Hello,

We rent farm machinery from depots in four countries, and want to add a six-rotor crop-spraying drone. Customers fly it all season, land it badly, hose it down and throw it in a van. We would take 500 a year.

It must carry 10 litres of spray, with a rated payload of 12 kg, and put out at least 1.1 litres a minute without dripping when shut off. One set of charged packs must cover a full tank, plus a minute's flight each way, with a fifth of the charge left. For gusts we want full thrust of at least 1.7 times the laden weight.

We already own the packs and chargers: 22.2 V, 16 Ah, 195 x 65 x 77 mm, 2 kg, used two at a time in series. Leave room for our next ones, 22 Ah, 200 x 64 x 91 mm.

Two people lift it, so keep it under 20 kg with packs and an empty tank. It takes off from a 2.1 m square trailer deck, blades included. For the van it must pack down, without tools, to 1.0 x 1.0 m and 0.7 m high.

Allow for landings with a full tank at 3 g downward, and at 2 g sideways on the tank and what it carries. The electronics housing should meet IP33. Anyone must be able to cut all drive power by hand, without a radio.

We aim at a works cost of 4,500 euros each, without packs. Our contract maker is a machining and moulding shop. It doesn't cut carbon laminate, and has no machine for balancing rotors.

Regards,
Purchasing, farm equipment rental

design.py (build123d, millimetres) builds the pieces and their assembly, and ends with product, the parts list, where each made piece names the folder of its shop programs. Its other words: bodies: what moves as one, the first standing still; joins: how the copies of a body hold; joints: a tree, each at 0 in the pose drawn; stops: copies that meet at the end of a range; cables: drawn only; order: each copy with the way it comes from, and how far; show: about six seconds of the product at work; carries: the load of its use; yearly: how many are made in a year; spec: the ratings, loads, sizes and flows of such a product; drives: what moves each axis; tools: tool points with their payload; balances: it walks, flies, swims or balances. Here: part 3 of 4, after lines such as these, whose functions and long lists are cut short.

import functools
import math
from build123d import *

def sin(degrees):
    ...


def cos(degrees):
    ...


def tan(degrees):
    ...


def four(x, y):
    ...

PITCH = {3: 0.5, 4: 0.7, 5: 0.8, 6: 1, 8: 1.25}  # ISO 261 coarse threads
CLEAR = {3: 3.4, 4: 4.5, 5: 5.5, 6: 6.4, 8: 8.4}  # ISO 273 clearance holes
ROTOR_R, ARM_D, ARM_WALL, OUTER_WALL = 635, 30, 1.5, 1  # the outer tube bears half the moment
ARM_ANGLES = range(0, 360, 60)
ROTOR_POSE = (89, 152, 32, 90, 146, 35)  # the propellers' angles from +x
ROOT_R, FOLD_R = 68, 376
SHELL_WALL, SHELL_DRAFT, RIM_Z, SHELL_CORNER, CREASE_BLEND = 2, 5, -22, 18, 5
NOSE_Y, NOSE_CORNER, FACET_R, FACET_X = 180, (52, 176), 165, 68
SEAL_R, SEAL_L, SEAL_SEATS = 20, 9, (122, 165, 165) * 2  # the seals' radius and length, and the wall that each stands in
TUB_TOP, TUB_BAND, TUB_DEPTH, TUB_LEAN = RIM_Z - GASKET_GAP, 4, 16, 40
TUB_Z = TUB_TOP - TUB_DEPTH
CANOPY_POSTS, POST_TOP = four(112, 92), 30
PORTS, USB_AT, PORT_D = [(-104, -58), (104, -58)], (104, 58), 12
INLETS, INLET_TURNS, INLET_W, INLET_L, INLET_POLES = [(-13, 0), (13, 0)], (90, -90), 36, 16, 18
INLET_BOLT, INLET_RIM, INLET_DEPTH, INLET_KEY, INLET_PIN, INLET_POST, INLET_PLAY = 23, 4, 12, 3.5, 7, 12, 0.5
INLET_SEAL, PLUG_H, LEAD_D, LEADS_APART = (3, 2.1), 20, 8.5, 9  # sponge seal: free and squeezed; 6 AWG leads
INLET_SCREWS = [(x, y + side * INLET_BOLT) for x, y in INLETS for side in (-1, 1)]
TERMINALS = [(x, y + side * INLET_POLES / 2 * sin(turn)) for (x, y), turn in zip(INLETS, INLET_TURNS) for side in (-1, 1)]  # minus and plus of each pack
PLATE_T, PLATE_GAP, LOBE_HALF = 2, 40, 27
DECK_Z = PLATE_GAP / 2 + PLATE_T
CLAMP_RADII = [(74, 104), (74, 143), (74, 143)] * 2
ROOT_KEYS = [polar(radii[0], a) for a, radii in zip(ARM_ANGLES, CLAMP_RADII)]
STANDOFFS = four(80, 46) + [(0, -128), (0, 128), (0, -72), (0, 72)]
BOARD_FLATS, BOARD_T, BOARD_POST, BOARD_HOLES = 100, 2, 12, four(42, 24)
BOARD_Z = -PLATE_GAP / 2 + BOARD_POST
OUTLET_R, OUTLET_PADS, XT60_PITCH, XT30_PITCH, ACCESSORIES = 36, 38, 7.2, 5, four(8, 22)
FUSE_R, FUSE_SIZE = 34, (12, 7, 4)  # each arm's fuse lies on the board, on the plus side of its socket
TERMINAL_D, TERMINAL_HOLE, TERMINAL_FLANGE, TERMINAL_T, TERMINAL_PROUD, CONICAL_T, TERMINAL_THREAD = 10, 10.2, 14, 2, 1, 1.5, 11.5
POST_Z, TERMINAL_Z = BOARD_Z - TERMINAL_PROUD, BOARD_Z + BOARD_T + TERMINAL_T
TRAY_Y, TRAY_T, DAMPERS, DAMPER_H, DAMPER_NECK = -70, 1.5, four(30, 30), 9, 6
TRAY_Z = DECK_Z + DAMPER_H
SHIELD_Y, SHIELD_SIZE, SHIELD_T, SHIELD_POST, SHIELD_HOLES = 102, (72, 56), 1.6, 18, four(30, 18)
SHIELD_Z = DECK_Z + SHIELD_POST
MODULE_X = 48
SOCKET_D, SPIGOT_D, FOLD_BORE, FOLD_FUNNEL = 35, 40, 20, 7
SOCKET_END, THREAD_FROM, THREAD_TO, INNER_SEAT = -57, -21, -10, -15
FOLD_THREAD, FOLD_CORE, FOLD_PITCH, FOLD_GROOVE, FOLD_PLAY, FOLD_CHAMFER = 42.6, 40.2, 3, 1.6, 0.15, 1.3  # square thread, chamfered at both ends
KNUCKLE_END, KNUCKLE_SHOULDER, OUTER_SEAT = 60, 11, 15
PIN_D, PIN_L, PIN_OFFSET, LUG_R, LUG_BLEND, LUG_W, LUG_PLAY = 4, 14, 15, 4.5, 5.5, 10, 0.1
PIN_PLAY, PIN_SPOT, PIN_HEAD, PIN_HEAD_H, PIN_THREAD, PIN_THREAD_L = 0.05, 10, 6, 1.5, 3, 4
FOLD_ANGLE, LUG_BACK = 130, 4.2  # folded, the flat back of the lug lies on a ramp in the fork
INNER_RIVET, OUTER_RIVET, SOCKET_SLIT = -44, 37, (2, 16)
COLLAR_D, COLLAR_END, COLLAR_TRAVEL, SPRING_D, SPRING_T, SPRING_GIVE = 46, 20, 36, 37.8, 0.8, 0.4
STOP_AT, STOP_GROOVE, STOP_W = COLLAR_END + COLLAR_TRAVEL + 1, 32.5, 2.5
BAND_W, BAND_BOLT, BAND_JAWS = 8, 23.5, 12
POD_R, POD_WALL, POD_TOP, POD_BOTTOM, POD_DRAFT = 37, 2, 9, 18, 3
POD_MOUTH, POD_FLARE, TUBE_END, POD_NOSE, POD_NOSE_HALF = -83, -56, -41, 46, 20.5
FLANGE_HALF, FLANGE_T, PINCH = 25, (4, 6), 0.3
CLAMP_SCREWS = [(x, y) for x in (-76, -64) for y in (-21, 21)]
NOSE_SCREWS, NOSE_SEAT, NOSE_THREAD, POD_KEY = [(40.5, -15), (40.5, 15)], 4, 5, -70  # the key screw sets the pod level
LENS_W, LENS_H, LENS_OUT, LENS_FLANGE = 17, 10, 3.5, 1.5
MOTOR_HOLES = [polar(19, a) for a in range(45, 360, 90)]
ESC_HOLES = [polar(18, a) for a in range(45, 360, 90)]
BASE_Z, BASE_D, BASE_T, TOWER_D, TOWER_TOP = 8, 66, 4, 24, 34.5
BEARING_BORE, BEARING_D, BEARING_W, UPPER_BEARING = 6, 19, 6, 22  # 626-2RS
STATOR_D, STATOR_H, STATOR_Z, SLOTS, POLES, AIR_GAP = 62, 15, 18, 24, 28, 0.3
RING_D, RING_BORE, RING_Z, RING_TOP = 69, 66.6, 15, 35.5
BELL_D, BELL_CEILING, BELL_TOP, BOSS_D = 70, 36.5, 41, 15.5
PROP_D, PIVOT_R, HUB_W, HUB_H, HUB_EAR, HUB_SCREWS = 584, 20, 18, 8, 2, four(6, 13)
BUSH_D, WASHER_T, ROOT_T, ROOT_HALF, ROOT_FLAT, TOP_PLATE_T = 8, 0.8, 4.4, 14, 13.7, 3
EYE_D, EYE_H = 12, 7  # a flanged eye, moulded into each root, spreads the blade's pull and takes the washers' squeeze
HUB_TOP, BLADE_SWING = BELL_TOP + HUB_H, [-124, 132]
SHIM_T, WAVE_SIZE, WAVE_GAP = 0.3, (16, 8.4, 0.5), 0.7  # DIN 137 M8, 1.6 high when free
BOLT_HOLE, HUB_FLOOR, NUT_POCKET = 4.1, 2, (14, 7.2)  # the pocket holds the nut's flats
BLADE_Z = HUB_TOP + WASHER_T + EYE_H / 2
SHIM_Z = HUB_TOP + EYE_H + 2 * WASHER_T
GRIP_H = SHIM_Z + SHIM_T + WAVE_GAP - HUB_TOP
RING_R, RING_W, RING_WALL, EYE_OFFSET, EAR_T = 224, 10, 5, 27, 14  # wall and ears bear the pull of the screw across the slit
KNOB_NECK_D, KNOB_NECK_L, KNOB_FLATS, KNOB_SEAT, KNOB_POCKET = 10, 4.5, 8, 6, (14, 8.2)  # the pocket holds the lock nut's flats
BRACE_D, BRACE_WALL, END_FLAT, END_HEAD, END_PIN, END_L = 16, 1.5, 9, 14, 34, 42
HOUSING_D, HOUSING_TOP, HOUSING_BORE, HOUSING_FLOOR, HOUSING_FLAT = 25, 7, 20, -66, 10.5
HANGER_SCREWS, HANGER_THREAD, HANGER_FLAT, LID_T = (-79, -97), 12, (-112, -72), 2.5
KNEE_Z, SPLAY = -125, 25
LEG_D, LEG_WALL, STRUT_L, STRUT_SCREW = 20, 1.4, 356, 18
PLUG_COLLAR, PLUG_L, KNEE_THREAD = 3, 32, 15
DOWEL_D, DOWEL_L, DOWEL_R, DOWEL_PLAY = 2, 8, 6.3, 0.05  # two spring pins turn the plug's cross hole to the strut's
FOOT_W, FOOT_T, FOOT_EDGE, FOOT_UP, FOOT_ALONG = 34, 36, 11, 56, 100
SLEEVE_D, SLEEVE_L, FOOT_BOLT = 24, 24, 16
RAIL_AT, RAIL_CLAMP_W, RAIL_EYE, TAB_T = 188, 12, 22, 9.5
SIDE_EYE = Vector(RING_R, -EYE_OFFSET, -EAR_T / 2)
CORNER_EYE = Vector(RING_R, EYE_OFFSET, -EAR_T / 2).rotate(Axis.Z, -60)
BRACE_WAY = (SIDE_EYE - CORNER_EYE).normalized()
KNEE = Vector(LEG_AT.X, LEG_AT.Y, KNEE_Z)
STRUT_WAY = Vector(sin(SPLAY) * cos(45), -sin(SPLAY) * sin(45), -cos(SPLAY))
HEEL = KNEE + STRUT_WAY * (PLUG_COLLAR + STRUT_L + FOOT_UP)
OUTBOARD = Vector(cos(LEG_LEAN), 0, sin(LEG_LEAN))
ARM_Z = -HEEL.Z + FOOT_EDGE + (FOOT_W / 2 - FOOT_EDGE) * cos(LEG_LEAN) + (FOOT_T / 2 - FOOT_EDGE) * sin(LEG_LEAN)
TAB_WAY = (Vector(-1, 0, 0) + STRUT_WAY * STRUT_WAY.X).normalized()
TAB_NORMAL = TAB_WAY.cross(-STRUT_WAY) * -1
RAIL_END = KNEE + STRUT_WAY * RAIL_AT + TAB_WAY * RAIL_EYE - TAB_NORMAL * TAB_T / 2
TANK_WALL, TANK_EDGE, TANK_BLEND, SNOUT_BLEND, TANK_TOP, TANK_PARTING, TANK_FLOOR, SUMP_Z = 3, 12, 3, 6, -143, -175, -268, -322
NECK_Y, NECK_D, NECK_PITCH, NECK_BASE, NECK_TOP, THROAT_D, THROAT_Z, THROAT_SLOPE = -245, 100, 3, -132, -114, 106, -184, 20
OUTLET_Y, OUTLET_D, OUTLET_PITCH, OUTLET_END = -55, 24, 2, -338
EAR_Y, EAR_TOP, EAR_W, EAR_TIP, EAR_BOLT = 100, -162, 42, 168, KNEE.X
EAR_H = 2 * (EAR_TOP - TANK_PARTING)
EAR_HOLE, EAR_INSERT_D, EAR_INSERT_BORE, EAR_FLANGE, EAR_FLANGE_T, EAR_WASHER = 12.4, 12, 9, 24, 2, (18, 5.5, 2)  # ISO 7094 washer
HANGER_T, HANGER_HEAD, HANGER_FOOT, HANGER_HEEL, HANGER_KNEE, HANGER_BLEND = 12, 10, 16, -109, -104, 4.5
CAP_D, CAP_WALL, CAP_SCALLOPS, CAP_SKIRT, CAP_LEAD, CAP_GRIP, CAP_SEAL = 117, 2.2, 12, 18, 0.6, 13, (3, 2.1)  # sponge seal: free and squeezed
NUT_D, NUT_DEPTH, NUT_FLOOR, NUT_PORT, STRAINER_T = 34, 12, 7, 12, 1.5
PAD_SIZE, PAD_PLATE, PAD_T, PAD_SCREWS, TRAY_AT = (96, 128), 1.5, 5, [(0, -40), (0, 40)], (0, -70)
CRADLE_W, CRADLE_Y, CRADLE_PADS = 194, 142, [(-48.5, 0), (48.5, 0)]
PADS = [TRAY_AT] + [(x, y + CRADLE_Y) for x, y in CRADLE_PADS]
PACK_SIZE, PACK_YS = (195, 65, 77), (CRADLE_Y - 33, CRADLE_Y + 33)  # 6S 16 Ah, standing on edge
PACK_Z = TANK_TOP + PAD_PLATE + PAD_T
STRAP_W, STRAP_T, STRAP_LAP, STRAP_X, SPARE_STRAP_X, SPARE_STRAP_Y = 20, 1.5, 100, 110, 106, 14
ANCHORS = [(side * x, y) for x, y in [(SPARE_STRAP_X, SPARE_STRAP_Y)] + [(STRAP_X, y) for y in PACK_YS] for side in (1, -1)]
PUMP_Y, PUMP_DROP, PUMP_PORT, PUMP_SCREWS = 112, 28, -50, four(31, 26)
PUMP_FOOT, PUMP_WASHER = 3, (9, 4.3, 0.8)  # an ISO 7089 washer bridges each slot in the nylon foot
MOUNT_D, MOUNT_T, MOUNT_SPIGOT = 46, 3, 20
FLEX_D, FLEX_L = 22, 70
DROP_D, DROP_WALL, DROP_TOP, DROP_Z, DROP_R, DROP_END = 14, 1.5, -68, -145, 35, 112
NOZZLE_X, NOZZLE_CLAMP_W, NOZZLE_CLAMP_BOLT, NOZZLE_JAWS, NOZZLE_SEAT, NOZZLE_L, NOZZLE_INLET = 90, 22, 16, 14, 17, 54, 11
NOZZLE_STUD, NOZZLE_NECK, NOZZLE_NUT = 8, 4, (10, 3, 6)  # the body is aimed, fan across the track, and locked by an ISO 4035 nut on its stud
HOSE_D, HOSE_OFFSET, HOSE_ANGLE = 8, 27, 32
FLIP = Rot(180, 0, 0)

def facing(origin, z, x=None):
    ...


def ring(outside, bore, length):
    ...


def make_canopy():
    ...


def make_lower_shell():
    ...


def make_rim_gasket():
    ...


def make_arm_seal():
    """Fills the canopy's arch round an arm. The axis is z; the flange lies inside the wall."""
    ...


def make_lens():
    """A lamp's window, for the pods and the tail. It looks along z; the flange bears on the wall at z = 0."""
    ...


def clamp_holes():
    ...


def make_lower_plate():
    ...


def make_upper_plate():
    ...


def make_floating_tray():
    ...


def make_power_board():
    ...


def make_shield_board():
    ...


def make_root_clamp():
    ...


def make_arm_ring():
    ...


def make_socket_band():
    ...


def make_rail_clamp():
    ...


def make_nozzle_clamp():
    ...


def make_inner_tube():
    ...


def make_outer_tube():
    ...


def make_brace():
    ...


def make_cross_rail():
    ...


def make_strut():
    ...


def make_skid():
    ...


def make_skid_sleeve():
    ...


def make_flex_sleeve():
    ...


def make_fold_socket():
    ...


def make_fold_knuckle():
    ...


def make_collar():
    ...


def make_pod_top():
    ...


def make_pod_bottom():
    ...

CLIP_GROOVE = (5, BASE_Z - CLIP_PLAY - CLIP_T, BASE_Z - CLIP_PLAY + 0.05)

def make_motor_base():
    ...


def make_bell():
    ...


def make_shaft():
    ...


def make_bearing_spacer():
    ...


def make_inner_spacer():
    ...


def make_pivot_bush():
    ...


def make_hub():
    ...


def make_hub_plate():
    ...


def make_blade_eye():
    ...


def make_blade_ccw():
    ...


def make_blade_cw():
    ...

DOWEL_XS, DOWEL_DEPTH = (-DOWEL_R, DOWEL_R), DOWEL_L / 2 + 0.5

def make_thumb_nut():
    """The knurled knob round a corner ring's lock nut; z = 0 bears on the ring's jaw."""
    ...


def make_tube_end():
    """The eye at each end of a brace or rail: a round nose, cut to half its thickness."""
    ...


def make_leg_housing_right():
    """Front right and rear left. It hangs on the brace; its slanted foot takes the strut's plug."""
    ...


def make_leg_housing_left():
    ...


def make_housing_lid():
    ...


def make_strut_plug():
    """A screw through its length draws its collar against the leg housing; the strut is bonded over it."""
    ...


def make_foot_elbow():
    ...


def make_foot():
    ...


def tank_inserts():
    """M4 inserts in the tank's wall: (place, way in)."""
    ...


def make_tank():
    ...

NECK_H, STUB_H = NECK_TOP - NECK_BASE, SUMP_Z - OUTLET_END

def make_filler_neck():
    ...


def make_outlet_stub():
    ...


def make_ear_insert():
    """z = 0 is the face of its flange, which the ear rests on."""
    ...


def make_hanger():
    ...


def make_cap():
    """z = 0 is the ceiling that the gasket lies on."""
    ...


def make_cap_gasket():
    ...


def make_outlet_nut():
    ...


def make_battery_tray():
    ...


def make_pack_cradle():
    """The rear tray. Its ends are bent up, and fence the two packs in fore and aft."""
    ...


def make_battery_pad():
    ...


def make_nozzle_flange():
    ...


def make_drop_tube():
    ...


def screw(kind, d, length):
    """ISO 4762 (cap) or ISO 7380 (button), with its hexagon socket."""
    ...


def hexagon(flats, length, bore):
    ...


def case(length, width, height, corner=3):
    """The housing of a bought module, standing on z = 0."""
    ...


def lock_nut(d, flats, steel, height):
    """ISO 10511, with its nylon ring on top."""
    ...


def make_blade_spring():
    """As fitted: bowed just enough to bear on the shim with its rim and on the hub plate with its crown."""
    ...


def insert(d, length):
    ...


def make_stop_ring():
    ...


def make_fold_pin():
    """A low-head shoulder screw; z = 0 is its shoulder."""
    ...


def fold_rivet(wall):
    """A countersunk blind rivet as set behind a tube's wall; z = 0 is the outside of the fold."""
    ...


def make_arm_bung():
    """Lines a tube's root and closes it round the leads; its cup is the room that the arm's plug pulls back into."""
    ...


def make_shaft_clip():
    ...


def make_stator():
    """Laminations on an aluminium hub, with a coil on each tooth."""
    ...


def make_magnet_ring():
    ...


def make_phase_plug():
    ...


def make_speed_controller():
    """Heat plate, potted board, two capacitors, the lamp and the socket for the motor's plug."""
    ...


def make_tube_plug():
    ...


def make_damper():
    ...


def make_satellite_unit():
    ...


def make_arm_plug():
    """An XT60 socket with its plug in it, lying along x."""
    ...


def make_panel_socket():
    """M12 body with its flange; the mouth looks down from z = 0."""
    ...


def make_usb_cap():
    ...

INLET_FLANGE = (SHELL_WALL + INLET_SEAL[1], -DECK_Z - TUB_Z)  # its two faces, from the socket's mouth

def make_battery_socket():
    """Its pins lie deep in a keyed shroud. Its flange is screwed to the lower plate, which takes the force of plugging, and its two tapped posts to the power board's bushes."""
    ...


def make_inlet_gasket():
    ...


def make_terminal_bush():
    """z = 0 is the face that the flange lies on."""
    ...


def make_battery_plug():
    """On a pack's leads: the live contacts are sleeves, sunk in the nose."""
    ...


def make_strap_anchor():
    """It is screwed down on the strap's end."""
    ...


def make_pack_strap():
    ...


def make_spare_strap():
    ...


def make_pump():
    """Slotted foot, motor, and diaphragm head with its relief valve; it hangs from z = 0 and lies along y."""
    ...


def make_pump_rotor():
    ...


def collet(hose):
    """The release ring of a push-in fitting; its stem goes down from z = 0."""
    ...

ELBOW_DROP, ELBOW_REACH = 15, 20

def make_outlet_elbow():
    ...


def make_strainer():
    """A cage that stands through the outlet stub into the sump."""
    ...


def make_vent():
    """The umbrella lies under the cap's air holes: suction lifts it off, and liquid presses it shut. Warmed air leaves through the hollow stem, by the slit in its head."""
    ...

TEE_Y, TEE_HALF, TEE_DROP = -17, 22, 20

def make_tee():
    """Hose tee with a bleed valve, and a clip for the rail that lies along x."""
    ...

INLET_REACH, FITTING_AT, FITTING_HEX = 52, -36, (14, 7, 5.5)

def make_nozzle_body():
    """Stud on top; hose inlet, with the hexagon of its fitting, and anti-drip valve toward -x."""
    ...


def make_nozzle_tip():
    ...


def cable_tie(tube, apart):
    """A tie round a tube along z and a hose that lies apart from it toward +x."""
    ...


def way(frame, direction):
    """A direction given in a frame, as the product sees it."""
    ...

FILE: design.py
def station(r):
    """On an arm's axis: z outward, y up."""
    return facing((r, 0, 0), (1, 0, 0), (0, 1, 0))


def each(frames, *spots):
    return [frame * spot for frame in frames for spot in spots]


def above(points, z):
    return [Pos(x, y, z) for x, y in points]


def below(points, z):
    return [Pos(x, y, z) * FLIP for x, y in points]


def corner(vector, k):
    """A point or direction of the front right leg, at corner k (front right, front left, rear left, rear right)."""
    x, y = four(vector.X, -vector.Y)[k]
    return Vector(x, y, vector.Z)


BODY = Pos(0, 0, ARM_Z)
ARMS = [BODY * Rot(0, 0, a) for a in ARM_ANGLES]
FOLDS = each(ARMS, station(FOLD_R))
PODS = each(ARMS, Pos(ROTOR_R, 0, 0))
ROTORS = [pod * Rot(0, 0, pose - a) for pod, pose, a in zip(PODS, ROTOR_POSE, ARM_ANGLES)]
PIVOTS = each(ROTORS, Pos(PIVOT_R, 0, 0), Rot(0, 0, 180) * Pos(PIVOT_R, 0, 0))
SPRAY_PODS, PLAIN_PODS = PODS[::3], PODS[1:3] + PODS[4:]
NOZZLES = each(SPRAY_PODS, Pos(NOZZLE_X, 0, DROP_Z - NOZZLE_SEAT))
RINGS = [arm * station(RING_R) * Rot(0, 180 * (a in (120, 300)), 0) for arm, a in zip(ARMS, ARM_ANGLES)]
SIDE_RINGS, CORNER_RINGS = RINGS[::3], RINGS[1:3] + RINGS[4:]
BANDS = each(FOLDS, Pos(0, 0, SOCKET_END + BAND_W / 2) * Rot(0, 0, -90))
SOCKETS = [BODY * Pos(x, y, TUB_Z) * Rot(0, 0, turn) for (x, y), turn in zip(INLETS, INLET_TURNS)]
CORNERS = range(4)
HOUSINGS = [BODY * Pos(corner(Vector(KNEE.X, KNEE.Y), k)) * Rot(0, 0, 180 * (k > 1)) for k in CORNERS]
HANGERS = [housing * facing((0, 0, 0), (1, 0, 0), (0, 1, 0)) for housing in HOUSINGS]
KNEES = [BODY * facing(corner(KNEE, k), corner(STRUT_WAY, k), corner(OUTBOARD, k)) for k in CORNERS]
FEET = [BODY * facing(corner(HEEL, k), corner(Vector(0, 1, 0), k).cross(-corner(STRUT_WAY, k)), corner(Vector(0, 1, 0), k)) for k in CORNERS]
SKID_ENDS = [BODY * facing(corner(HEEL + Vector(0, FOOT_ALONG), k), corner(Vector(0, 1, 0), k), corner(OUTBOARD, k)) for k in CORNERS]
BRACE_ENDS = [BODY * facing(corner(eye, k), corner(BRACE_WAY, k) * sign, Vector(0, 0, 1).cross(corner(BRACE_WAY, k) * sign)) for k in CORNERS for eye, sign in ((CORNER_EYE, 1), (SIDE_EYE, -1))]
RAIL_ENDS = [BODY * facing(corner(RAIL_END, k), corner(Vector(-1, 0, 0), k), corner(TAB_NORMAL, k).cross(corner(Vector(-1, 0, 0), k))) for k in CORNERS]
RAIL_MIDDLE = BODY * Pos(0, RAIL_END.Y, RAIL_END.Z)
CAP = BODY * Pos(0, NECK_Y, NECK_TOP + CAP_SEAL[1])
OUTLET = BODY * Pos(0, OUTLET_Y, OUTLET_END - STRAINER_T)
PUMP = BODY * Pos(0, PUMP_Y, TANK_FLOOR)
TAIL = BODY * facing((0, NOSE_Y - SHELL_WALL - 0.6, RIM_Z + LENS_H / 2 + 0.3), (0, cos(SHELL_DRAFT), sin(SHELL_DRAFT)), (1, 0, 0))
ALONG_X, ALONG_Y = Rot(0, 90, 0), Rot(-90, 0, 0)
SLIT_EAR, SOLID_EAR = (Pos(x, EAR_T / 2, 0) * ALONG_Y for x in (EYE_OFFSET, -EYE_OFFSET))
KNOBS = each(CORNER_RINGS, SLIT_EAR * Pos(0, 0, -EAR_T) * FLIP)
HOSE_WAY = Vector(0, -sin(HOSE_ANGLE), -cos(HOSE_ANGLE))

ARM_TIES, SLEEVE_TIE_Z, SLEEVE_TIE_APART, STRUT_TIE_AT, STRUT_TIE_APART, RAIL_TIE_X = (444, 532), -84, 16, 100, 15, 96

AT = {
    "Lower plate": [BODY * Pos(0, 0, -DECK_Z)],
    "Upper plate": [BODY * Pos(0, 0, PLATE_GAP / 2)],
    "Root clamp": [arm * station(r) for arm, radii in zip(ARMS, CLAMP_RADII) for r in radii],
    "Lower root screw": each([BODY], *below(clamp_holes(), -DECK_Z)),
    "Root key": each([BODY], *below(ROOT_KEYS, -DECK_Z)),
    "Upper root screw": each([BODY], *above(clamp_holes(), DECK_Z)),
    "Standoff": each([BODY], *above(STANDOFFS, -PLATE_GAP / 2)),
    "Standoff screw": each([BODY], *below(STANDOFFS[4:], -DECK_Z), *above(STANDOFFS, DECK_Z)),
    "Board post": each([BODY], *above(BOARD_HOLES, -PLATE_GAP / 2)),
    "Board screw": each([BODY], *below(BOARD_HOLES, -DECK_Z), *above(BOARD_HOLES, BOARD_Z + BOARD_T)),
    "Power board": [BODY * Pos(0, 0, BOARD_Z)],
    "Arm plug": each(ARMS, Pos(OUTLET_R, 0, BOARD_Z + BOARD_T)),
    "Arm fuse": each(ARMS, Rot(0, 0, 30) * Pos(FUSE_R, 0, BOARD_Z + BOARD_T)),
    "Accessory plug": each([BODY], *above(ACCESSORIES, BOARD_Z + BOARD_T)),
    "Damper": each([BODY * Pos(0, TRAY_Y)], *above(DAMPERS, DECK_Z)),
    "Floating tray": [BODY * Pos(0, TRAY_Y, TRAY_Z)],
    "Flight controller": [BODY * Pos(0, TRAY_Y, TRAY_Z + TRAY_T)],
    "Power module": [BODY * Pos(0, SHIELD_Y, DECK_Z)],
    "Radio receiver": [BODY * Pos(MODULE_X, 0, DECK_Z)],
    "Pump controller": [BODY * Pos(-MODULE_X, 0, DECK_Z)],
    "Shield post": each([BODY * Pos(0, SHIELD_Y)], *above(SHIELD_HOLES, DECK_Z)),
    "Shield screw": each([BODY * Pos(0, SHIELD_Y)], *below(SHIELD_HOLES, PLATE_GAP / 2), *above(SHIELD_HOLES, SHIELD_Z + SHIELD_T)),
    "Shield board": [BODY * Pos(0, SHIELD_Y, SHIELD_Z)],
    "Satellite unit": [BODY * Pos(0, SHIELD_Y, SHIELD_Z + SHIELD_T)],
    "Lower shell": [BODY],
    "Shell screw": each([BODY], *below(STANDOFFS[:4], -DECK_Z - SHELL_WALL)),
    "Rim gasket": [BODY * Pos(0, 0, TUB_TOP)],
    "Canopy": [BODY],
    "Canopy insert": each([BODY], *below(CANOPY_POSTS, POST_TOP)),
    "Canopy screw": each([BODY], *below(CANOPY_POSTS, POST_TOP - SHELL_WALL)),
    "Arm seal": [arm * station(r + 1 - SEAL_L) for arm, r in zip(ARMS, SEAL_SEATS)],
    "Lens": each(PODS, facing((POD_NOSE - POD_WALL - LENS_H / 2 * tan(POD_DRAFT), 0, -LENS_H / 2), (cos(POD_DRAFT), 0, -sin(POD_DRAFT)), (0, 1, 0))) + [TAIL],
    "Status lamp": [TAIL * Pos(0, -0.75, -LENS_FLANGE) * FLIP],
    "External port": each([BODY], *above(PORTS, TUB_Z)),
    "USB socket": each([BODY], *above([USB_AT], TUB_Z)),
    "USB cap": each([BODY], *above([USB_AT], TUB_Z)),
    "Port nut": each([BODY], *above(PORTS + [USB_AT], TUB_Z + SHELL_WALL)),
    "Battery socket": SOCKETS,
    "Inlet gasket": each(SOCKETS, Pos(0, 0, INLET_FLANGE[0] - INLET_SEAL[0])),
    "Inlet screw": each([BODY], *above(INLET_SCREWS, -PLATE_GAP / 2)),
    "Terminal bush": each([BODY], *above(TERMINALS, BOARD_Z + BOARD_T)),
    "Terminal washer": each([BODY], *above(TERMINALS, TERMINAL_Z)),
    "Terminal screw": each([BODY], *above(TERMINALS, TERMINAL_Z + CONICAL_T)),
    "Battery plug": SOCKETS,

    "Inner tube": each(ARMS, station(ROOT_R)),
    "Arm bung": each(ARMS, station(ROOT_R)),
    "Socket band": BANDS,
    "Band screw": each(BANDS, Pos(BAND_BOLT, BAND_JAWS / 2, 0) * ALONG_Y),
    "Fold socket": FOLDS,
    "Fold pin": each(FOLDS, Pos(PIN_OFFSET, -PIN_L / 2, 0) * ALONG_Y),
    "Fold knuckle": FOLDS,
    "Collar spring": each(FOLDS, Pos(0, 0, KNUCKLE_SHOULDER)),
    "Collar": FOLDS,
    "Stop ring": each(FOLDS, Pos(0, 0, STOP_AT)),
    "Socket rivet": each(FOLDS, *[facing((x * SOCKET_D / 2, 0, INNER_RIVET), (x, 0, 0)) for x in (1, -1)]),
    "Knuckle rivet": each(FOLDS, *[facing((x * SOCKET_D / 2, 0, OUTER_RIVET), (x, 0, 0)) for x in (1, -1)]),
    "Outer tube": each(FOLDS, Pos(0, 0, OUTER_SEAT)),

    "Pod top": PODS,
    "Pod bottom": PODS,
    "Pod screw": each(PODS, *above(CLAMP_SCREWS, FLANGE_T[0])),
    "Nose screw": each(PODS, *below(NOSE_SCREWS, -NOSE_SEAT)),
    "Key screw": each(PODS, *below([(POD_KEY, 0)], -POD_BOTTOM)),
    "Speed controller": each(PODS, Pos(0, 0, POD_WALL - POD_BOTTOM)),
    "Controller screw": each(PLAIN_PODS, *below(ESC_HOLES, -POD_BOTTOM)),
    "Motor base": PODS,
    "Motor screw": each(PODS, *below(MOTOR_HOLES, BASE_Z - POD_WALL)),
    "Bearing outer": each(PODS, Pos(0, 0, UPPER_BEARING), Pos(0, 0, BASE_Z)),
    "Bearing inner": each(PODS, Pos(0, 0, UPPER_BEARING), Pos(0, 0, BASE_Z)),
    "Bearing spacer": each(PODS, Pos(0, 0, BASE_Z + BEARING_W)),
    "Phase plug": PODS,
    "Stator": each(PODS, Pos(0, 0, STATOR_Z)),
    "Magnet ring": each(ROTORS, Pos(0, 0, RING_Z)),
    "Bell": ROTORS,
    "Shaft": ROTORS,
    "Inner spacer": each(ROTORS, Pos(0, 0, BASE_Z + BEARING_W)),
    "Shaft clip": each(ROTORS, Pos(0, 0, CLIP_GROOVE[1])),
    "Hub": each(ROTORS, Pos(0, 0, BELL_TOP)),
    "Hub screw": each(ROTORS, *above(HUB_SCREWS, BELL_TOP + HUB_EAR)),
    "Pivot bush": each(PIVOTS, Pos(0, 0, HUB_TOP)),
    "Blade washer": each(PIVOTS, Pos(0, 0, HUB_TOP), Pos(0, 0, BLADE_Z + EYE_H / 2)),
    "Blade eye": each(PIVOTS, Pos(0, 0, BLADE_Z)),
    "Blade ccw": [pivot * Pos(0, 0, BLADE_Z) for k, pivot in enumerate(PIVOTS) if k % 4 < 2],
    "Blade cw": [pivot * Pos(0, 0, BLADE_Z) for k, pivot in enumerate(PIVOTS) if k % 4 > 1],
    "Blade shim": each(PIVOTS, Pos(0, 0, SHIM_Z)),
    "Blade spring": each(PIVOTS, Pos(0, 0, SHIM_Z + SHIM_T)),
    "Blade nut": each(PIVOTS, Pos(0, 0, HUB_TOP - HUB_FLOOR) * FLIP),
    "Hub plate": each(ROTORS, Pos(0, 0, HUB_TOP + GRIP_H)),
    "Blade bolt": each(PIVOTS, Pos(0, 0, HUB_TOP + GRIP_H + TOP_PLATE_T)),

    "Arm ring": RINGS,
    "Ring screw": each(RINGS, SOLID_EAR) + each(SIDE_RINGS, SLIT_EAR),
    "Pinch screw": each(CORNER_RINGS, SLIT_EAR),
    "Thumb nut": KNOBS,
    "Ring nut": each(KNOBS, Pos(0, 0, KNOB_SEAT)),
    "Tube end": BRACE_ENDS + RAIL_ENDS,
    "Brace": each(BRACE_ENDS[::2], Pos(0, 0, END_HEAD)),
    "End screw": each(BRACE_ENDS[1::2] + RAIL_ENDS, Pos(0, BRACE_D / 2, END_PIN) * ALONG_Y),
    "Leg housing right": HOUSINGS[::2],
    "Leg housing left": HOUSINGS[1::2],
    "Housing lid": each(HOUSINGS, Pos(0, 0, HOUSING_TOP)),
    "Lid screw": each(HOUSINGS, Pos(0, 0, HOUSING_TOP + LID_T)),
    "Strut plug": KNEES,
    "Knee pin": each(KNEES, *[Pos(x, 0, -DOWEL_L / 2) for x in DOWEL_XS]),
    "Knee screw": each(KNEES, Pos(0, 0, PLUG_L)),
    "Strut": each(KNEES, Pos(0, 0, PLUG_COLLAR)),
    "Strut screw": each(KNEES, Pos(LEG_D / 2, 0, PLUG_COLLAR + STRUT_SCREW) * ALONG_X),
    "Foot elbow": FEET,
    "Foot": FEET,
    "Skid": SKID_ENDS[:2],
    "Skid sleeve": SKID_ENDS,
    "Strut bolt": each(KNEES, Pos(LEG_D / 2, 0, PLUG_COLLAR + STRUT_L - FOOT_BOLT) * ALONG_X),
    "Skid bolt": each(SKID_ENDS, Pos(SLEEVE_D / 2, 0, FOOT_BOLT) * ALONG_X),
    "Foot nut": each(KNEES, Pos(-LEG_D / 2, 0, PLUG_COLLAR + STRUT_L - FOOT_BOLT) * ALONG_X * FLIP) + each(SKID_ENDS, Pos(-SLEEVE_D / 2, 0, FOOT_BOLT) * ALONG_X * FLIP),
    "Rail clamp": [BODY * facing(corner(KNEE + STRUT_WAY * RAIL_AT, k), corner(STRUT_WAY, k), corner(TAB_WAY, k)) for k in CORNERS],
    "Cross rail": each(RAIL_ENDS[::2], Pos(0, 0, END_HEAD)),
    "Rail screw": each(RAIL_ENDS, Pos(0, TAB_T, 0) * ALONG_Y),

    "Hanger": HANGERS,
    "Hanger screw": each(HANGERS, *[Pos(HOUSING_FLAT + HANGER_HEAD, z, 0) * ALONG_X for z in HANGER_SCREWS]),
    "Tank": [BODY],
    "Filler neck": [BODY * Pos(0, NECK_Y, NECK_BASE)],
    "Outlet stub": [BODY * Pos(0, OUTLET_Y, SUMP_Z) * FLIP],
    "Tank insert": [BODY * facing(at, (0, 0, -inward)) for at, inward in tank_inserts()],
    "Ear insert": each([BODY], *above(four(EAR_BOLT, EAR_Y), EAR_TOP - EAR_H)),
    "Tank washer": each([BODY], *below(four(EAR_BOLT, EAR_Y), EAR_TOP - EAR_H - EAR_FLANGE_T)),
    "Tank screw": each([BODY], *below(four(EAR_BOLT, EAR_Y), EAR_TOP - EAR_H - EAR_FLANGE_T - EAR_WASHER[2])),
    "Cap": [CAP],
    "Cap gasket": [CAP * Pos(0, 0, -CAP_SEAL[0])],
    "Vent": [CAP * Pos(0, 0, 2)],
    "Strainer": [OUTLET],
    "Outlet nut": [OUTLET],
    "Outlet elbow": [OUTLET * Pos(0, 0, -NUT_FLOOR)],
    "Pump": [PUMP],
    "Pump rotor": [PUMP * Pos(0, 0, -PUMP_DROP)],
    "Pump washer": each([PUMP], *below(PUMP_SCREWS, -PUMP_FOOT)),
    "Pump screw": each([PUMP], *below(PUMP_SCREWS, -PUMP_FOOT - PUMP_WASHER[2])),
    "Battery tray": [BODY * Pos(*TRAY_AT, TANK_TOP)],
    "Pack cradle": [BODY * Pos(0, CRADLE_Y, TANK_TOP)],
    "Battery pad": each([BODY], *above(PADS, TANK_TOP + PAD_PLATE)),
    "Tray screw": each([BODY * Pos(at) for at in PADS], *above(PAD_SCREWS, TANK_TOP + PAD_PLATE)),
    "Pack": [BODY * Pos(0, y, PACK_Z) for y in PACK_YS],
    "Pack strap": [BODY * Pos(0, y, TANK_TOP) for y in PACK_YS],
    "Spare strap": [BODY * Pos(0, SPARE_STRAP_Y, TANK_TOP)],
    "Strap anchor": each([BODY], *above(ANCHORS, TANK_TOP + STRAP_T)),
    "Strap screw": each([BODY], *above(ANCHORS, TANK_TOP + STRAP_T + 2.5)),

    "Tee": [RAIL_MIDDLE],
    "Suction collet": [OUTLET * facing((-ELBOW_REACH, 0, -NUT_FLOOR - ELBOW_DROP), (-1, 0, 0)), PUMP * facing((-38, PUMP_PORT, -PUMP_DROP), (-1, 0, 0))],
    "Hose collet": [PUMP * facing((38, PUMP_PORT, -PUMP_DROP), (1, 0, 0)), RAIL_MIDDLE * facing((0, TEE_Y, -TEE_DROP), (0, 0, -1))]
    + [RAIL_MIDDLE * facing((side * TEE_HALF, TEE_Y, 0), (side, 0, 0)) for side in (1, -1)] + each(NOZZLES, facing((-INLET_REACH, 0, -NOZZLE_INLET), (-1, 0, 0))),
    "Nozzle flange": each(SPRAY_PODS, Pos(0, 0, -POD_BOTTOM)),
    "Flange screw": each(SPRAY_PODS, *below(ESC_HOLES, -POD_BOTTOM - MOUNT_T)),
    "Flex sleeve": each(SPRAY_PODS, Pos(0, 0, -POD_BOTTOM - MOUNT_T - FLEX_L)),
    "Drop tube": SPRAY_PODS,
    "Tube plug": each(SPRAY_PODS, Pos(DROP_END, 0, DROP_Z) * ALONG_X),
    "Nozzle clamp": each(SPRAY_PODS, facing((NOZZLE_X, 0, DROP_Z), (1, 0, 0), (0, 0, 1))),
    "Nozzle screw": each(SPRAY_PODS, facing((NOZZLE_X, -NOZZLE_JAWS / 2, DROP_Z + NOZZLE_CLAMP_BOLT), (0, -1, 0))),
    "Nozzle body": NOZZLES,
    "Nozzle nut": each(NOZZLES, FLIP),
    "Nozzle tip": each(NOZZLES, Pos(0, 0, -NOZZLE_L)),
    "Arm tie": [BODY * facing((side * r, 0, 0), (1, 0, 0), HOSE_WAY) for side in (1, -1) for r in ARM_TIES],
    "Sleeve tie": each(SPRAY_PODS, Pos(0, 0, SLEEVE_TIE_Z) * Rot(0, 0, 180)),
    "Strut tie": each(KNEES[:2], Pos(0, 0, STRUT_TIE_AT)),
    "Rail tie": [RAIL_MIDDLE * facing((x, 0, 0), (1, 0, 0), (0, -1, 0)) for x in (RAIL_TIE_X, -RAIL_TIE_X)],
}


def placed(name, piece):
    return [at * piece for at in AT[name]]


if __name__ == "__main__":
    assembly = Compound(children=[
        *placed("Lower plate", make_lower_plate()),  # Lower plate
        *placed("Upper plate", make_upper_plate()),  # Upper plate
        *placed("Root clamp", make_root_clamp()),  # Root clamp
        *placed("Lower root screw", screw("cap", 3, 10)),  # Lower root screw
        *placed("Root key", screw("cap", 3, 10)),  # Root key
        *placed("Upper root screw", screw("cap", 3, 30)),  # Upper root screw
        *placed("Standoff", hexagon(5.5, PLATE_GAP, 3)),  # Standoff
        *placed("Standoff screw", screw("cap", 3, 8)),  # Standoff screw
        *placed("Board post", hexagon(5.5, BOARD_POST, 3)),  # Board post
        *placed("Board screw", screw("button", 3, 6)),  # Board screw
        *placed("Power board", make_power_board()),  # Power board
        *placed("Arm plug", make_arm_plug()),  # Arm plug
        *placed("Arm fuse", case(*FUSE_SIZE, 1)),  # Arm fuse
        *placed("Accessory plug", case(10.2, 5.2, 12, 1)),  # Accessory plug
        *placed("Damper", make_damper()),  # Damper
        *placed("Floating tray", make_floating_tray()),  # Floating tray
        *placed("Flight controller", case(50, 40, 15)),  # Flight controller
        *placed("Power module", case(36, 34, 14)),  # Power module
        *placed("Radio receiver", case(22, 32, 12)),  # Radio receiver
        *placed("Pump controller", case(22, 32, 12)),  # Pump controller
        *placed("Shield post", hexagon(5.5, SHIELD_POST, 3)),  # Shield post
        *placed("Shield screw", screw("button", 3, 6)),  # Shield screw
        *placed("Shield board", make_shield_board()),  # Shield board
        *placed("Satellite unit", make_satellite_unit()),  # Satellite unit
        *placed("Lower shell", make_lower_shell()),  # Lower shell
        *placed("Shell screw", screw("cap", 3, 10)),  # Shell screw
        *placed("Rim gasket", make_rim_gasket()),  # Rim gasket
        *placed("Canopy", make_canopy()),  # Canopy
        *placed("Canopy insert", insert(3, 6)),  # Canopy insert
        *placed("Canopy screw", screw("cap", 3, 8)),  # Canopy screw
        *placed("Arm seal", make_arm_seal()),  # Arm seal
        *placed("Lens", make_lens()),  # Lens
        *placed("Status lamp", case(20, 11.5, 8, 1)),  # Status lamp
        *placed("External port", make_panel_socket()),  # External port
        *placed("USB socket", make_panel_socket()),  # USB socket
        *placed("USB cap", make_usb_cap()),  # USB cap
        *placed("Port nut", hexagon(15, 3, PORT_D)),  # Port nut
        *placed("Battery socket", make_battery_socket()),  # Battery socket
        *placed("Inlet screw", screw("button", 3, 6)),  # Inlet screw
        *placed("Inlet gasket", make_inlet_gasket()),  # Inlet gasket
        *placed("Terminal bush", make_terminal_bush()),  # Terminal bush
        *placed("Terminal washer", ring(TERMINAL_FLANGE, CLEAR[6], CONICAL_T)),  # Terminal washer
        *placed("Terminal screw", screw("button", 6, 16)),  # Terminal screw
        *placed("Battery plug", make_battery_plug()),  # Battery plug
        *placed("Inner tube", make_inner_tube()),  # Inner tube
        *placed("Arm bung", make_arm_bung()),  # Arm bung
        *placed("Socket band", make_socket_band()),  # Socket band
        *placed("Band screw", screw("cap", 3, 12)),  # Band screw
        *placed("Fold socket", make_fold_socket()),  # Fold socket
        *placed("Fold pin", make_fold_pin()),  # Fold pin
        *placed("Fold knuckle", make_fold_knuckle()),  # Fold knuckle
        *placed("Collar spring", ring(SPRING_D, SOCKET_D + 0.3, SPRING_T)),  # Collar spring
        *placed("Collar", make_collar()),  # Collar
        *placed("Stop ring", make_stop_ring()),  # Stop ring
        *placed("Socket rivet", fold_rivet(ARM_WALL)),  # Socket rivet
        *placed("Knuckle rivet", fold_rivet(OUTER_WALL)),  # Knuckle rivet
        *placed("Outer tube", make_outer_tube()),  # Outer tube
        *placed("Pod top", make_pod_top()),  # Pod top
        *placed("Pod bottom", make_pod_bottom()),  # Pod bottom
        *placed("Pod screw", screw("cap", 3, 10)),  # Pod screw
        *placed("Nose screw", screw("cap", 3, 8)),  # Nose screw
        *placed("Key screw", screw("button", 3, 5)),  # Key screw
        *placed("Speed controller", make_speed_controller()),  # Speed controller
        *placed("Controller screw", screw("button", 3, 8)),  # Controller screw
        *placed("Motor base", make_motor_base()),  # Motor base
        *placed("Motor screw", screw("button", 3, 6)),  # Motor screw
        *placed("Bearing outer", ring(BEARING_D, 10.8, BEARING_W)),  # Bearing outer
        *placed("Bearing inner", ring(10.2, BEARING_BORE, BEARING_W)),  # Bearing inner
        *placed("Bearing spacer", make_bearing_spacer()),  # Bearing spacer
        *placed("Phase plug", make_phase_plug()),  # Phase plug
        *placed("Stator", make_stator()),  # Stator
        *placed("Magnet ring", make_magnet_ring()),  # Magnet ring
        *placed("Bell", make_bell()),  # Bell
        *placed("Shaft", make_shaft()),  # Shaft
        *placed("Inner spacer", make_inner_spacer()),  # Inner spacer
        *placed("Shaft clip", make_shaft_clip()),  # Shaft clip
        *placed("Hub", make_hub()),  # Hub
        *placed("Hub screw", screw("button", 3, 6)),  # Hub screw
        *placed("Pivot bush", make_pivot_bush()),  # Pivot bush
        *placed("Blade washer", ring(HUB_W, BUSH_D + 0.2, WASHER_T)),  # Blade washer
        *placed("Blade eye", make_blade_eye()),  # Blade eye
        *placed("Blade ccw", make_blade_ccw()),  # Blade ccw
        *placed("Blade cw", make_blade_cw()),  # Blade cw
        *placed("Hub plate", make_hub_plate()),  # Hub plate
        *placed("Blade shim", ring(HUB_W, BUSH_D + 0.2, SHIM_T)),  # Blade shim
        *placed("Blade spring", make_blade_spring()),  # Blade spring
        *placed("Blade bolt", screw("button", 4, 20)),  # Blade bolt
        *placed("Blade nut", lock_nut(4, 7, 3.2, 5)),  # Blade nut
        *placed("Arm ring", make_arm_ring()),  # Arm ring
        *placed("Ring screw", screw("button", 5, 20)),  # Ring screw
        *placed("Pinch screw", screw("button", 5, 30)),  # Pinch screw
        *placed("Thumb nut", make_thumb_nut()),  # Thumb nut
        *placed("Ring nut", lock_nut(5, 8, 4.7, 6.2)),  # Ring nut
        *placed("Tube end", make_tube_end()),  # Tube end
        *placed("Brace", make_brace()),  # Brace
        *placed("End screw", screw("button", 4, 12)),  # End screw
        *placed("Leg housing right", make_leg_housing_right()),  # Leg housing right
        *placed("Leg housing left", make_leg_housing_left()),  # Leg housing left
        *placed("Housing lid", make_housing_lid()),  # Housing lid
        *placed("Lid screw", screw("button", 4, 20)),  # Lid screw
        *placed("Strut plug", make_strut_plug()),  # Strut plug
        *placed("Knee pin", ring(DOWEL_D, DOWEL_D - 0.8, DOWEL_L)),  # Knee pin
        *placed("Knee screw", screw("cap", 8, 45)),  # Knee screw
        *placed("Strut", make_strut()),  # Strut
        *placed("Strut screw", screw("button", 4, 5)),  # Strut screw
        *placed("Foot elbow", make_foot_elbow()),  # Foot elbow
        *placed("Foot", make_foot()),  # Foot
        *placed("Skid", make_skid()),  # Skid
        *placed("Skid sleeve", make_skid_sleeve()),  # Skid sleeve
        *placed("Strut bolt", screw("button", 3, 25)),  # Strut bolt
        *placed("Skid bolt", screw("button", 3, 30)),  # Skid bolt
        *placed("Foot nut", lock_nut(3, 5.5, 2.4, 4)),  # Foot nut
        *placed("Rail clamp", make_rail_clamp()),  # Rail clamp
        *placed("Cross rail", make_cross_rail()),  # Cross rail
        *placed("Rail screw", screw("button", 5, 16)),  # Rail screw
        *placed("Hanger", make_hanger()),  # Hanger
        *placed("Hanger screw", screw("cap", 5, 20)),  # Hanger screw
        *placed("Tank", make_tank()),  # Tank
        *placed("Filler neck", make_filler_neck()),  # Filler neck
        *placed("Outlet stub", make_outlet_stub()),  # Outlet stub
        *placed("Ear insert", make_ear_insert()),  # Ear insert
        *placed("Tank insert", insert(4, 6)),  # Tank insert
        *placed("Tank washer", ring(*EAR_WASHER)),  # Tank washer
        *placed("Tank screw", screw("cap", 5, 40)),  # Tank screw
        *placed("Cap", make_cap()),  # Cap
        *placed("Cap gasket", make_cap_gasket()),  # Cap gasket
        *placed("Vent", make_vent()),  # Vent
        *placed("Strainer", make_strainer()),  # Strainer
        *placed("Outlet nut", make_outlet_nut()),  # Outlet nut
        *placed("Outlet elbow", make_outlet_elbow()),  # Outlet elbow
        *placed("Pump", make_pump()),  # Pump
        *placed("Pump rotor", make_pump_rotor()),  # Pump rotor
        *placed("Pump washer", ring(*PUMP_WASHER)),  # Pump washer
        *placed("Pump screw", screw("cap", 4, 10)),  # Pump screw
        *placed("Battery tray", make_battery_tray()),  # Battery tray
        *placed("Pack cradle", make_pack_cradle()),  # Pack cradle
        *placed("Battery pad", make_battery_pad()),  # Battery pad
        *placed("Tray screw", screw("button", 4, 8)),  # Tray screw
        *placed("Pack", case(*PACK_SIZE)),  # Pack
        *placed("Pack strap", make_pack_strap()),  # Pack strap
        *placed("Spare strap", make_spare_strap()),  # Spare strap
        *placed("Strap anchor", make_strap_anchor()),  # Strap anchor
        *placed("Strap screw", screw("button", 4, 10)),  # Strap screw
        *placed("Tee", make_tee()),  # Tee
        *placed("Suction collet", collet(12)),  # Suction collet
        *placed("Hose collet", collet(HOSE_D)),  # Hose collet
        *placed("Nozzle flange", make_nozzle_flange()),  # Nozzle flange
        *placed("Flange screw", screw("button", 3, 10)),  # Flange screw
        *placed("Flex sleeve", make_flex_sleeve()),  # Flex sleeve
        *placed("Drop tube", make_drop_tube()),  # Drop tube
        *placed("Tube plug", make_tube_plug()),  # Tube plug
        *placed("Nozzle clamp", make_nozzle_clamp()),  # Nozzle clamp
        *placed("Nozzle screw", screw("cap", 4, 14)),  # Nozzle screw
        *placed("Nozzle body", make_nozzle_body()),  # Nozzle body
        *placed("Nozzle nut", hexagon(*NOZZLE_NUT)),  # Nozzle nut
        *placed("Nozzle tip", make_nozzle_tip()),  # Nozzle tip
        *placed("Arm tie", cable_tie(ARM_D, HOSE_OFFSET)),  # Arm tie
        *placed("Sleeve tie", cable_tie(FLEX_D, SLEEVE_TIE_APART)),  # Sleeve tie
        *placed("Strut tie", cable_tie(LEG_D, STRUT_TIE_APART)),  # Strut tie
        *placed("Rail tie", cable_tie(BRACE_D, -TEE_Y)),  # Rail tie
    ])

# ---------------------------------------------------------------- the product

def copies(name, *numbers):
    return [f"{name}-{n}" for n in numbers or range(1, len(AT[name]) + 1)]


def share(name, k, among=6):
    """The copies that arm k has (or corner k, or side k)."""
    count = len(AT[name]) // among
    return copies(name, *range(k * count + 1, (k + 1) * count + 1))


def one(name, k):
    return f"{name}-{k + 1}"


def place(copy):
    name, _, number = copy.rpartition("-")
    return AT[name][int(number) - 1]


def xyz(vector):
    return [round(v, 4) for v in Vector(vector)]


def point(frame, at=(0, 0, 0)):
    return xyz((frame * Pos(at)).position)


def thread(male, d, pitch, start, end):
    return {"male": male, "d": d, "pitch": pitch, "from": list(start), "to": list(end)}


def made(name, material, finish, **more):
    return {name: {"folder": name.lower().replace(" ", "_"), "material": material, "finish": finish, **more}}


def bought(name, what, finish, material, grams, **more):
    return {name: {"bought": what, "finish": finish, "material": material, "grams": grams, **more}}


ALU, HARD_ALU, STAINLESS, NYLON = "aluminium 6061-T6", "aluminium 7075-T6", "stainless steel 303", "PA6-GF30"
ANODISED, CARBON, POWDERED = "#1b1c1f anodised", "#2a2d33 anodised", "#1b1c1f paint"
BLACK, RED, WHITE, RUBBER = "black plastic", "#ea1810 plastic", "#f1f2f4 plastic", "black rubber"
MOTOR = "outrunner motor kit, 62 x 15 stator, 24 slots, 28 poles, 180 rpm/V, 44.4 V, 2400 W"
PUMP_UNIT = "diaphragm pump with brushless motor 44.4 V 60 W, 5 l/min open flow, with speed input and bypass relief valve at 3.5 bar, IP67"
SCREWS = {
    "Lower root screw": "ISO4762 M3x10", "Upper root screw": "ISO4762 M3x30", "Standoff screw": "ISO4762 M3x8", "Board screw": "ISO7380 M3x6",
    "Shield screw": "ISO7380 M3x6", "Shell screw": "ISO4762 M3x10", "Canopy screw": "ISO4762 M3x8", "Band screw": "ISO4762 M3x12",
    "Inlet screw": "ISO7380 M3x6", "Pod screw": "ISO4762 M3x10", "Key screw": "ISO7380 M3x5", "Nose screw": "ISO4762 M3x8",
    "Controller screw": "ISO7380 M3x8", "Motor screw": "ISO7380 M3x6", "Hub screw": "ISO7380 M3x6", "Blade bolt": "ISO7380 M4x20",
    "Ring screw": "ISO7380 M5x20", "Pinch screw": "ISO7380 M5x30", "End screw": "ISO7380 M4x12", "Lid screw": "ISO7380 M4x20", "Strut screw": "ISO7380 M4x5",
    "Strut bolt": "ISO7380 M3x25", "Skid bolt": "ISO7380 M3x30", "Rail screw": "ISO7380 M5x16", "Hanger screw": "ISO4762 M5x20",
    "Tank screw": "ISO4762 M5x40", "Pump screw": "ISO4762 M4x10", "Tray screw": "ISO7380 M4x8", "Strap screw": "ISO7380 M4x10",
    "Flange screw": "ISO7380 M3x10", "Nozzle screw": "ISO4762 M4x14", "Root key": "ISO4762 M3x10", "Terminal screw": "ISO7380 M6x16", "Knee screw": "ISO4762 M8x45",
}
STANDARD = {**SCREWS, "Canopy insert": "INSERT M3x6", "Tank insert": "INSERT M4x6", "Foot nut": "ISO10511 M3", "Shaft clip": "DIN6799 5",
            "Blade nut": "ISO10511 M4", "Ring nut": "ISO7040 M5", "Nozzle nut": "ISO4035 M6", "Pump washer": "ISO7089 M4", "Bearing outer": "BEARING 626", "Bearing inner": "BEARING 626"}
PIECES = {name: {"bought": what} for name, what in STANDARD.items()}
for name in (*SCREWS, "Foot nut", "Blade nut", "Ring nut", "Nozzle nut", "Pump washer", "Shaft clip"):  # spray wets them
    PIECES[name].update(material="stainless steel 304", finish="stainless steel")
for entry in [
    made("Canopy", "ABS", RED), made("Lower shell", "ABS", RED), made("Arm seal", "rubber EPDM", RUBBER), made("Lens", "PC", "#e9ecef plastic"),
    made("Lower plate", ALU, CARBON), made("Upper plate", ALU, CARBON), made("Floating tray", "phenolic laminate", BLACK),
    made("Power board", "FR4", "green plastic"), made("Shield board", "FR4", "green plastic"),
    *[made(name, ALU, CARBON) for name in ("Inner tube", "Outer tube", "Brace", "Cross rail", "Strut", "Skid")],
    *[made(name, ALU, ANODISED) for name in ("Root clamp", "Socket band", "Collar", "Motor base", "Bell", "Hub", "Hub plate", "Blade eye", "Arm ring", "Tube end", "Housing lid",
                                             "Skid sleeve", "Rail clamp", "Nozzle flange", "Nozzle clamp", "Strut plug", "Hanger", "Ear insert", "Thumb nut")],
    *[made(name, ALU, ANODISED, threads=[thread(False, 8, PITCH[8], (0, 0, KNEE_Z), Vector(0, 0, KNEE_Z) - corner(STRUT_WAY, k) * KNEE_THREAD)]) for k, name in enumerate(("Leg housing right", "Leg housing left"))],
    made("Fold socket", HARD_ALU, ANODISED), made("Fold knuckle", HARD_ALU, ANODISED),
    made("Pod top", "aluminium A380", POWDERED), made("Pod bottom", "aluminium A380", POWDERED),
    made("Shaft", "stainless steel 420", "stainless steel"), made("Inner spacer", ALU, "aluminium"), made("Pivot bush", STAINLESS, "stainless steel"), made("Bearing spacer", ALU, "aluminium"),
    made("Blade ccw", NYLON, "#39424f plastic"), made("Blade cw", NYLON, "#39424f plastic"),
    made("Foot elbow", "aluminium 6063-T6", "aluminium"), made("Foot", "rubber EPDM", "#f01c18 plastic"),
    made("Drop tube", "aluminium 6063-T6", ANODISED), made("Flex sleeve", "rubber EPDM", RUBBER),
    made("Tank", "HDPE", WHITE), made("Filler neck", "HDPE", WHITE, threads=[thread(True, NECK_D, NECK_PITCH, (0, 0, NECK_H), (0, 0, 0))]),
    made("Outlet stub", "HDPE", WHITE, threads=[thread(True, OUTLET_D, OUTLET_PITCH, (0, 0, STUB_H), (0, 0, 5))]),
    made("Cap", "PP", "#22232b plastic", threads=[thread(False, NECK_D, NECK_PITCH, (0, 0, -CAP_SKIRT), (0, 0, -1.5 * NECK_PITCH))]), made("Cap gasket", "foam", RUBBER),  # closed-cell EPDM sponge
    made("Outlet nut", "acetal (POM)", BLACK, threads=[thread(False, OUTLET_D, OUTLET_PITCH, (0, 0, NUT_DEPTH), (0, 0, 3))]),
    made("Battery tray", "phenolic laminate", BLACK), made("Pack cradle", "aluminium 5052-H32", ANODISED), made("Battery pad", "foam", RUBBER),

    *[bought(name, f"hexagon spacer M3 x {length}, tapped through", finish, ALU, grams, threads=[thread(False, 3, PITCH[3], (0, 0, 0), (0, 0, length))])
      for name, length, finish, grams in (("Standoff", PLATE_GAP, "#c0281e anodised", 2), ("Board post", BOARD_POST, "aluminium", 0.6), ("Shield post", SHIELD_POST, "aluminium", 0.9))],
    bought("Rim gasket", "self-adhesive closed-cell foam strip 2 x 2", RUBBER, "foam", 1),
    bought("Damper", "silicone damping ball for 6 mm holes", "blue plastic", "silicone", 1),
    bought("Flight controller", "flight controller with inertial sensors and barometer, 5 V 3 W, 8 outputs", "#33363b paint", ALU, 70),
    bought("Power module", "power module 12 to 60 V in, 5 V 3 A out, fused, with voltage sensing", BLACK, "ABS", 38),
    bought("Satellite unit", "satellite receiver with compass, 5 V 0.5 W", BLACK, "ABS", 40),
    bought("Radio receiver", "radio receiver 2.4 GHz, 12 channels, 5 V 0.5 W", BLACK, "ABS", 15),
    bought("Pump controller", "pump speed controller 60 V 5 A, pulse-width input 1100 to 1940 us", BLACK, "ABS", 20),
    bought("Status lamp", "status lamp module 5 V 0.5 W, with plug-in lead", BLACK, "ABS", 4),
    bought("Arm plug", "XT60 board socket with plug, 60 A", "yellow plastic", "PA6", 9),
    bought("Arm fuse", "surface-mount fuse 60 A, 75 V DC, breaks 1500 A, opens within 1 s at 300 A", WHITE, "PA6", 1),
    bought("Accessory plug", "XT30 board socket with plug, 15 A", "yellow plastic", "PA6", 2),
    *[bought(name, what, BLACK, "PA6", 9, threads=[thread(True, PORT_D, 1, (0, 0, 0), (0, 0, 10))]) for name, what in (("External port", "sealed panel socket, 4 poles, 60 V 5 A, with plug"), ("USB socket", "sealed panel socket for USB"))],
    bought("Port nut", "panel nut 12 x 1", BLACK, "PA6", 1, threads=[thread(False, PORT_D, 1, (0, 0, 0), (0, 0, 3))]),
    bought("USB cap", "dust cap 14", RUBBER, "silicone", 1),
    bought("Battery socket", "sealed, keyed anti-spark panel socket with brass M3 threads and M6 terminal posts, 2 poles, 180 A, 400 A peak", BLACK, "PA6", 40,
           threads=[thread(False, 3, PITCH[3], (x, 0, INLET_FLANGE[1]), (x, 0, INLET_FLANGE[1] - 6)) for x in (-INLET_BOLT, INLET_BOLT)]
           + [thread(False, 6, PITCH[6], (x, 0, POST_Z - TUB_Z), (x, 0, POST_Z - TUB_Z - TERMINAL_THREAD)) for x in (-INLET_POLES / 2, INLET_POLES / 2)]),
    bought("Inlet gasket", "self-adhesive sponge flange gasket 44 x 24 x 3", RUBBER, "foam", 0.3),
    bought("Terminal bush", "solder-in power bush for M6, tinned copper, 10 x 3 with flange 14 x 2, 300 A", "tin", "copper", 3.4),
    bought("Terminal washer", "conical spring washer DIN 6796 6.4 x 14 x 1.5, 2.0 free", "stainless steel", "stainless spring steel 301", 1.4),
    bought("Battery plug", "keyed anti-spark plug with sunk contacts, 2 poles, 180 A, 400 A peak", BLACK, "PA6", 22),
    bought("Pack", "lithium polymer pack 22.2 V 16 Ah 20 C, 40 C for 10 s, with protection board (trips at 700 A) and thermistor", "#303846 plastic", "PVC", 2000),
    bought("Pack strap", "hook-and-loop battery strap 20 x 500 with cinch buckle", BLACK, "fabric", 12), bought("Spare strap", "two-part hook-and-loop battery strap 20 x 250", BLACK, "fabric", 6),
    bought("Strap anchor", "screw-down anchor for 20 mm webbing", BLACK, "PA6", 3),
    bought("Collar spring", "wave washer 35.3 x 37.8 x 0.4, 1.4 free, 0.8 fitted, 34 N/mm", "stainless steel", "stainless spring steel 301", 0.5, flexible=True),
    bought("Blade spring", "wave washer DIN 137 8.4 x 16 x 0.5, 1.6 free, 0.7 fitted", "stainless steel", "stainless spring steel 301", 0.6, flexible=True),
    bought("Blade washer", "PTFE washer 8.2 x 18 x 0.8", WHITE, "PTFE", 0.35), bought("Blade shim", "shim washer 8.2 x 18 x 0.3", "stainless steel", "stainless steel 304", 0.5),
    bought("Fold pin", "hardened low-head shoulder screw, shoulder 4 x 14, thread M3 x 4, head 6 x 1.5", "stainless steel", "stainless steel 420", 1.9,
           threads=[thread(True, PIN_THREAD, PITCH[PIN_THREAD], (0, 0, 0), (0, 0, -PIN_THREAD_L))]),
    *[bought(name, "sealed countersunk blind rivet 3.2 x 8", "stainless steel", "stainless steel 304", 0.5, set=True) for name in ("Socket rivet", "Knuckle rivet")],
    bought("Tank washer", "large washer ISO 7094 5.5 x 18 x 2", "stainless steel", "stainless steel 304", 3.6),
    bought("Knee pin", "spring pin ISO 8752 2 x 8", "stainless steel", "stainless spring steel 301", 0.15),
    bought("Arm bung", "split grommet for 30 x 1.5 tube, three holes", RUBBER, "rubber EPDM", 6),
    bought("Stop ring", "ORING 32.5x2", RUBBER, "rubber NBR", 0.4),
    bought("Stator", MOTOR, "copper", "copper", 205), bought("Magnet ring", MOTOR, "#15161a paint", "mild steel S235", 78),
    bought("Phase plug", "keyed motor plug, 3 poles, 60 A, 90 A peak", "yellow plastic", "PA6", 4), bought("Tube plug", "end plug for 14 x 1.5 tube", RUBBER, "rubber EPDM", 1),
    bought("Speed controller", "field-oriented speed controller 52 V 80 A, potted, with lamp and floating 3-pole motor socket", "#1d3b2a plastic", ALU, 65, threads=[thread(False, 3, 0.5, (x, y, 0), (x, y, 7)) for x, y in ESC_HOLES]),
    bought("Pump", PUMP_UNIT, BLACK, "PA6", 320), bought("Pump rotor", PUMP_UNIT, "steel", "steel C45", 70),
    bought("Vent", "two-way umbrella and slit valve 20, stem 6, opens inward at 5 mbar and outward at 20", RUBBER, "silicone", 0.5), bought("Strainer", "outlet strainer 11 x 42, 100 mesh stainless screen, with sealing flange 24", RUBBER, "rubber EPDM", 3),
    bought("Outlet elbow", "push-in swivel elbow for 12 mm hose, 12 x 1.5 stud with face seal", BLACK, "acetal (POM)", 12, threads=[thread(True, NUT_PORT, 1.5, (0, 0, 0), (0, 0, 6))]),
    bought("Tee", "push-in tee for 8 mm hose with bleed valve and tube clip", BLACK, "acetal (POM)", 22),
    bought("Suction collet", "push-in collet 12", "#1746d8 plastic", "acetal (POM)", 1), bought("Hose collet", "push-in collet 8", "#1746d8 plastic", "acetal (POM)", 0.6),
    bought("Nozzle body", "nozzle body with anti-drip valve and 100 mesh tip screen, for 8 mm hose, on a stainless M6 stud", BLACK, "acetal (POM)", 38,
           threads=[thread(True, 6, PITCH[6], (0, 0, -NOZZLE_NECK), (0, 0, NOZZLE_STUD))]),
    bought("Nozzle tip", "flat fan tip 110-015 in its cap", "#0fae62 plastic", "acetal (POM)", 7),
    *[bought(name, "cable tie 4.6 x 200", BLACK, "PA6", 1) for name in ("Arm tie", "Sleeve tie", "Strut tie", "Rail tie")],
]:
    PIECES.update(entry)

SIX, SIDES = range(6), range(2)
BLADES = [one(("Blade ccw", "Blade cw")[k // 2 % 2], k // 4 * 2 + k % 2) for k in range(12)]
LEG_HOUSINGS = [one(("Leg housing right", "Leg housing left")[k % 2], k // 2) for k in CORNERS]


def shares(k, *names, among=6):
    return [copy for name in names for copy in share(name, k, among)]


def controller_screws(k):
    return share("Flange screw", k // 3, 2) if k % 3 == 0 else share("Controller screw", PLAIN_PODS.index(PODS[k]), 4)


BODIES, JOINTS, DRIVES, STOPS = {"frame": ["Lower plate-1"]}, [], [], []
for k in SIX:
    n = k + 1
    BODIES[f"arm {n}"] = [one("Lens", k)] + controller_screws(k) + shares(
        k, "Fold knuckle", "Knuckle rivet", "Collar spring", "Stop ring", "Outer tube", "Pod top", "Pod bottom", "Pod screw", "Nose screw", "Key screw",
        "Speed controller", "Motor base", "Motor screw", "Bearing outer", "Bearing spacer", "Phase plug", "Stator")
    BODIES[f"collar {n}"] = share("Collar", k)
    BODIES[f"rotor {n}"] = shares(k, "Bell", "Magnet ring", "Shaft", "Bearing inner", "Inner spacer", "Shaft clip", "Hub", "Hub screw", "Pivot bush", "Blade washer", "Blade shim", "Blade spring",
                                  "Hub plate", "Blade bolt", "Blade nut")
    # Each blade folds back along its arm, toward the body.
    stowed = {f"blade {n}{side}": 90 if way(pivot, (0, 1 - 2 * (k % 2), 0)).dot(way(ARMS[k], (1, 0, 0))) < 0 else -90 for side, pivot in zip("ab", PIVOTS[2 * k:])}
    JOINTS += [{"name": f"fold {n}", "type": "hinge", "on": "frame", "moves": f"arm {n}", "at": point(FOLDS[k], (PIN_OFFSET, 0, 0)), "axis": [0, 0, 1], "range": [0, FOLD_ANGLE],
                "after": {f"collar {n}": 360 * COLLAR_TRAVEL / FOLD_PITCH, **stowed}, "holds_by": [one("Collar", k), one("Fold socket", k)]},
               # Tightened by hand, the collar presses its wave washer flat. Undone, it leaves its thread after 11 mm and slides the rest
               {"name": f"collar {n}", "type": "screw", "on": f"arm {n}", "moves": f"collar {n}", "at": point(FOLDS[k]), "axis": xyz(way(ARMS[k], (1, 0, 0))), "pitch": FOLD_PITCH,
                "range": [360 * travel / FOLD_PITCH for travel in (-SPRING_GIVE, COLLAR_TRAVEL)], "holds_by": [one("Collar spring", k), one("Collar", k)]},
               {"name": f"rotor {n}", "type": "hinge", "on": f"arm {n}", "moves": f"rotor {n}", "at": point(PODS[k], (0, 0, BELL_TOP)), "axis": [0, 0, 1 - 2 * (k % 2)]}]
    DRIVES.append({"joint": f"rotor {n}", "by": [one("Stator", k), one("Magnet ring", k)], "rated": 1.5, "peak": 3.5, "speed": 6200 * 6})
    STOPS += [{"joint": f"fold {n}", "at": at, "between": [one("Fold knuckle", k), one("Fold socket", k)]} for at in (0, FOLD_ANGLE)]
    for j, side in enumerate("ab", 2 * k):
        BODIES[f"blade {n}{side}"] = [BLADES[j], one("Blade eye", j)]
        JOINTS.append({"name": f"blade {n}{side}", "type": "hinge", "on": f"rotor {n}", "moves": f"blade {n}{side}", "at": point(PIVOTS[j], (0, 0, BLADE_Z)), "axis": [0, 0, 1 - 2 * (k % 2)], "range": BLADE_SWING,
                       "holds_by": [one("Blade washer", 2 * j + 1), one("Blade eye", j)]})
for k in SIDES:
    BODIES[f"arm {3 * k + 1}"] += shares(k, "Nozzle flange", "Flex sleeve", "Arm tie", among=2)
    BODIES[f"nozzle {k + 1}"] = [one("Hose collet", 4 + k)] + shares(k, "Drop tube", "Tube plug", "Nozzle clamp", "Nozzle screw", "Nozzle body", "Nozzle nut", "Nozzle tip", "Sleeve tie", among=2)
    # The sleeve bends every way, not about one axis
    JOINTS.append({"name": f"nozzle {k + 1}", "type": "hinge", "on": f"arm {3 * k + 1}", "moves": f"nozzle {k + 1}", "at": point(SPRAY_PODS[k], (0, 0, DROP_TOP + 10)), "axis": [0, 1, 0],
                   "range": [-20, 20], "flexes": one("Flex sleeve", k)})
BODIES["cap"], BODIES["pump"] = ["Cap-1", "Cap gasket-1", "Vent-1"], ["Pump rotor-1"]
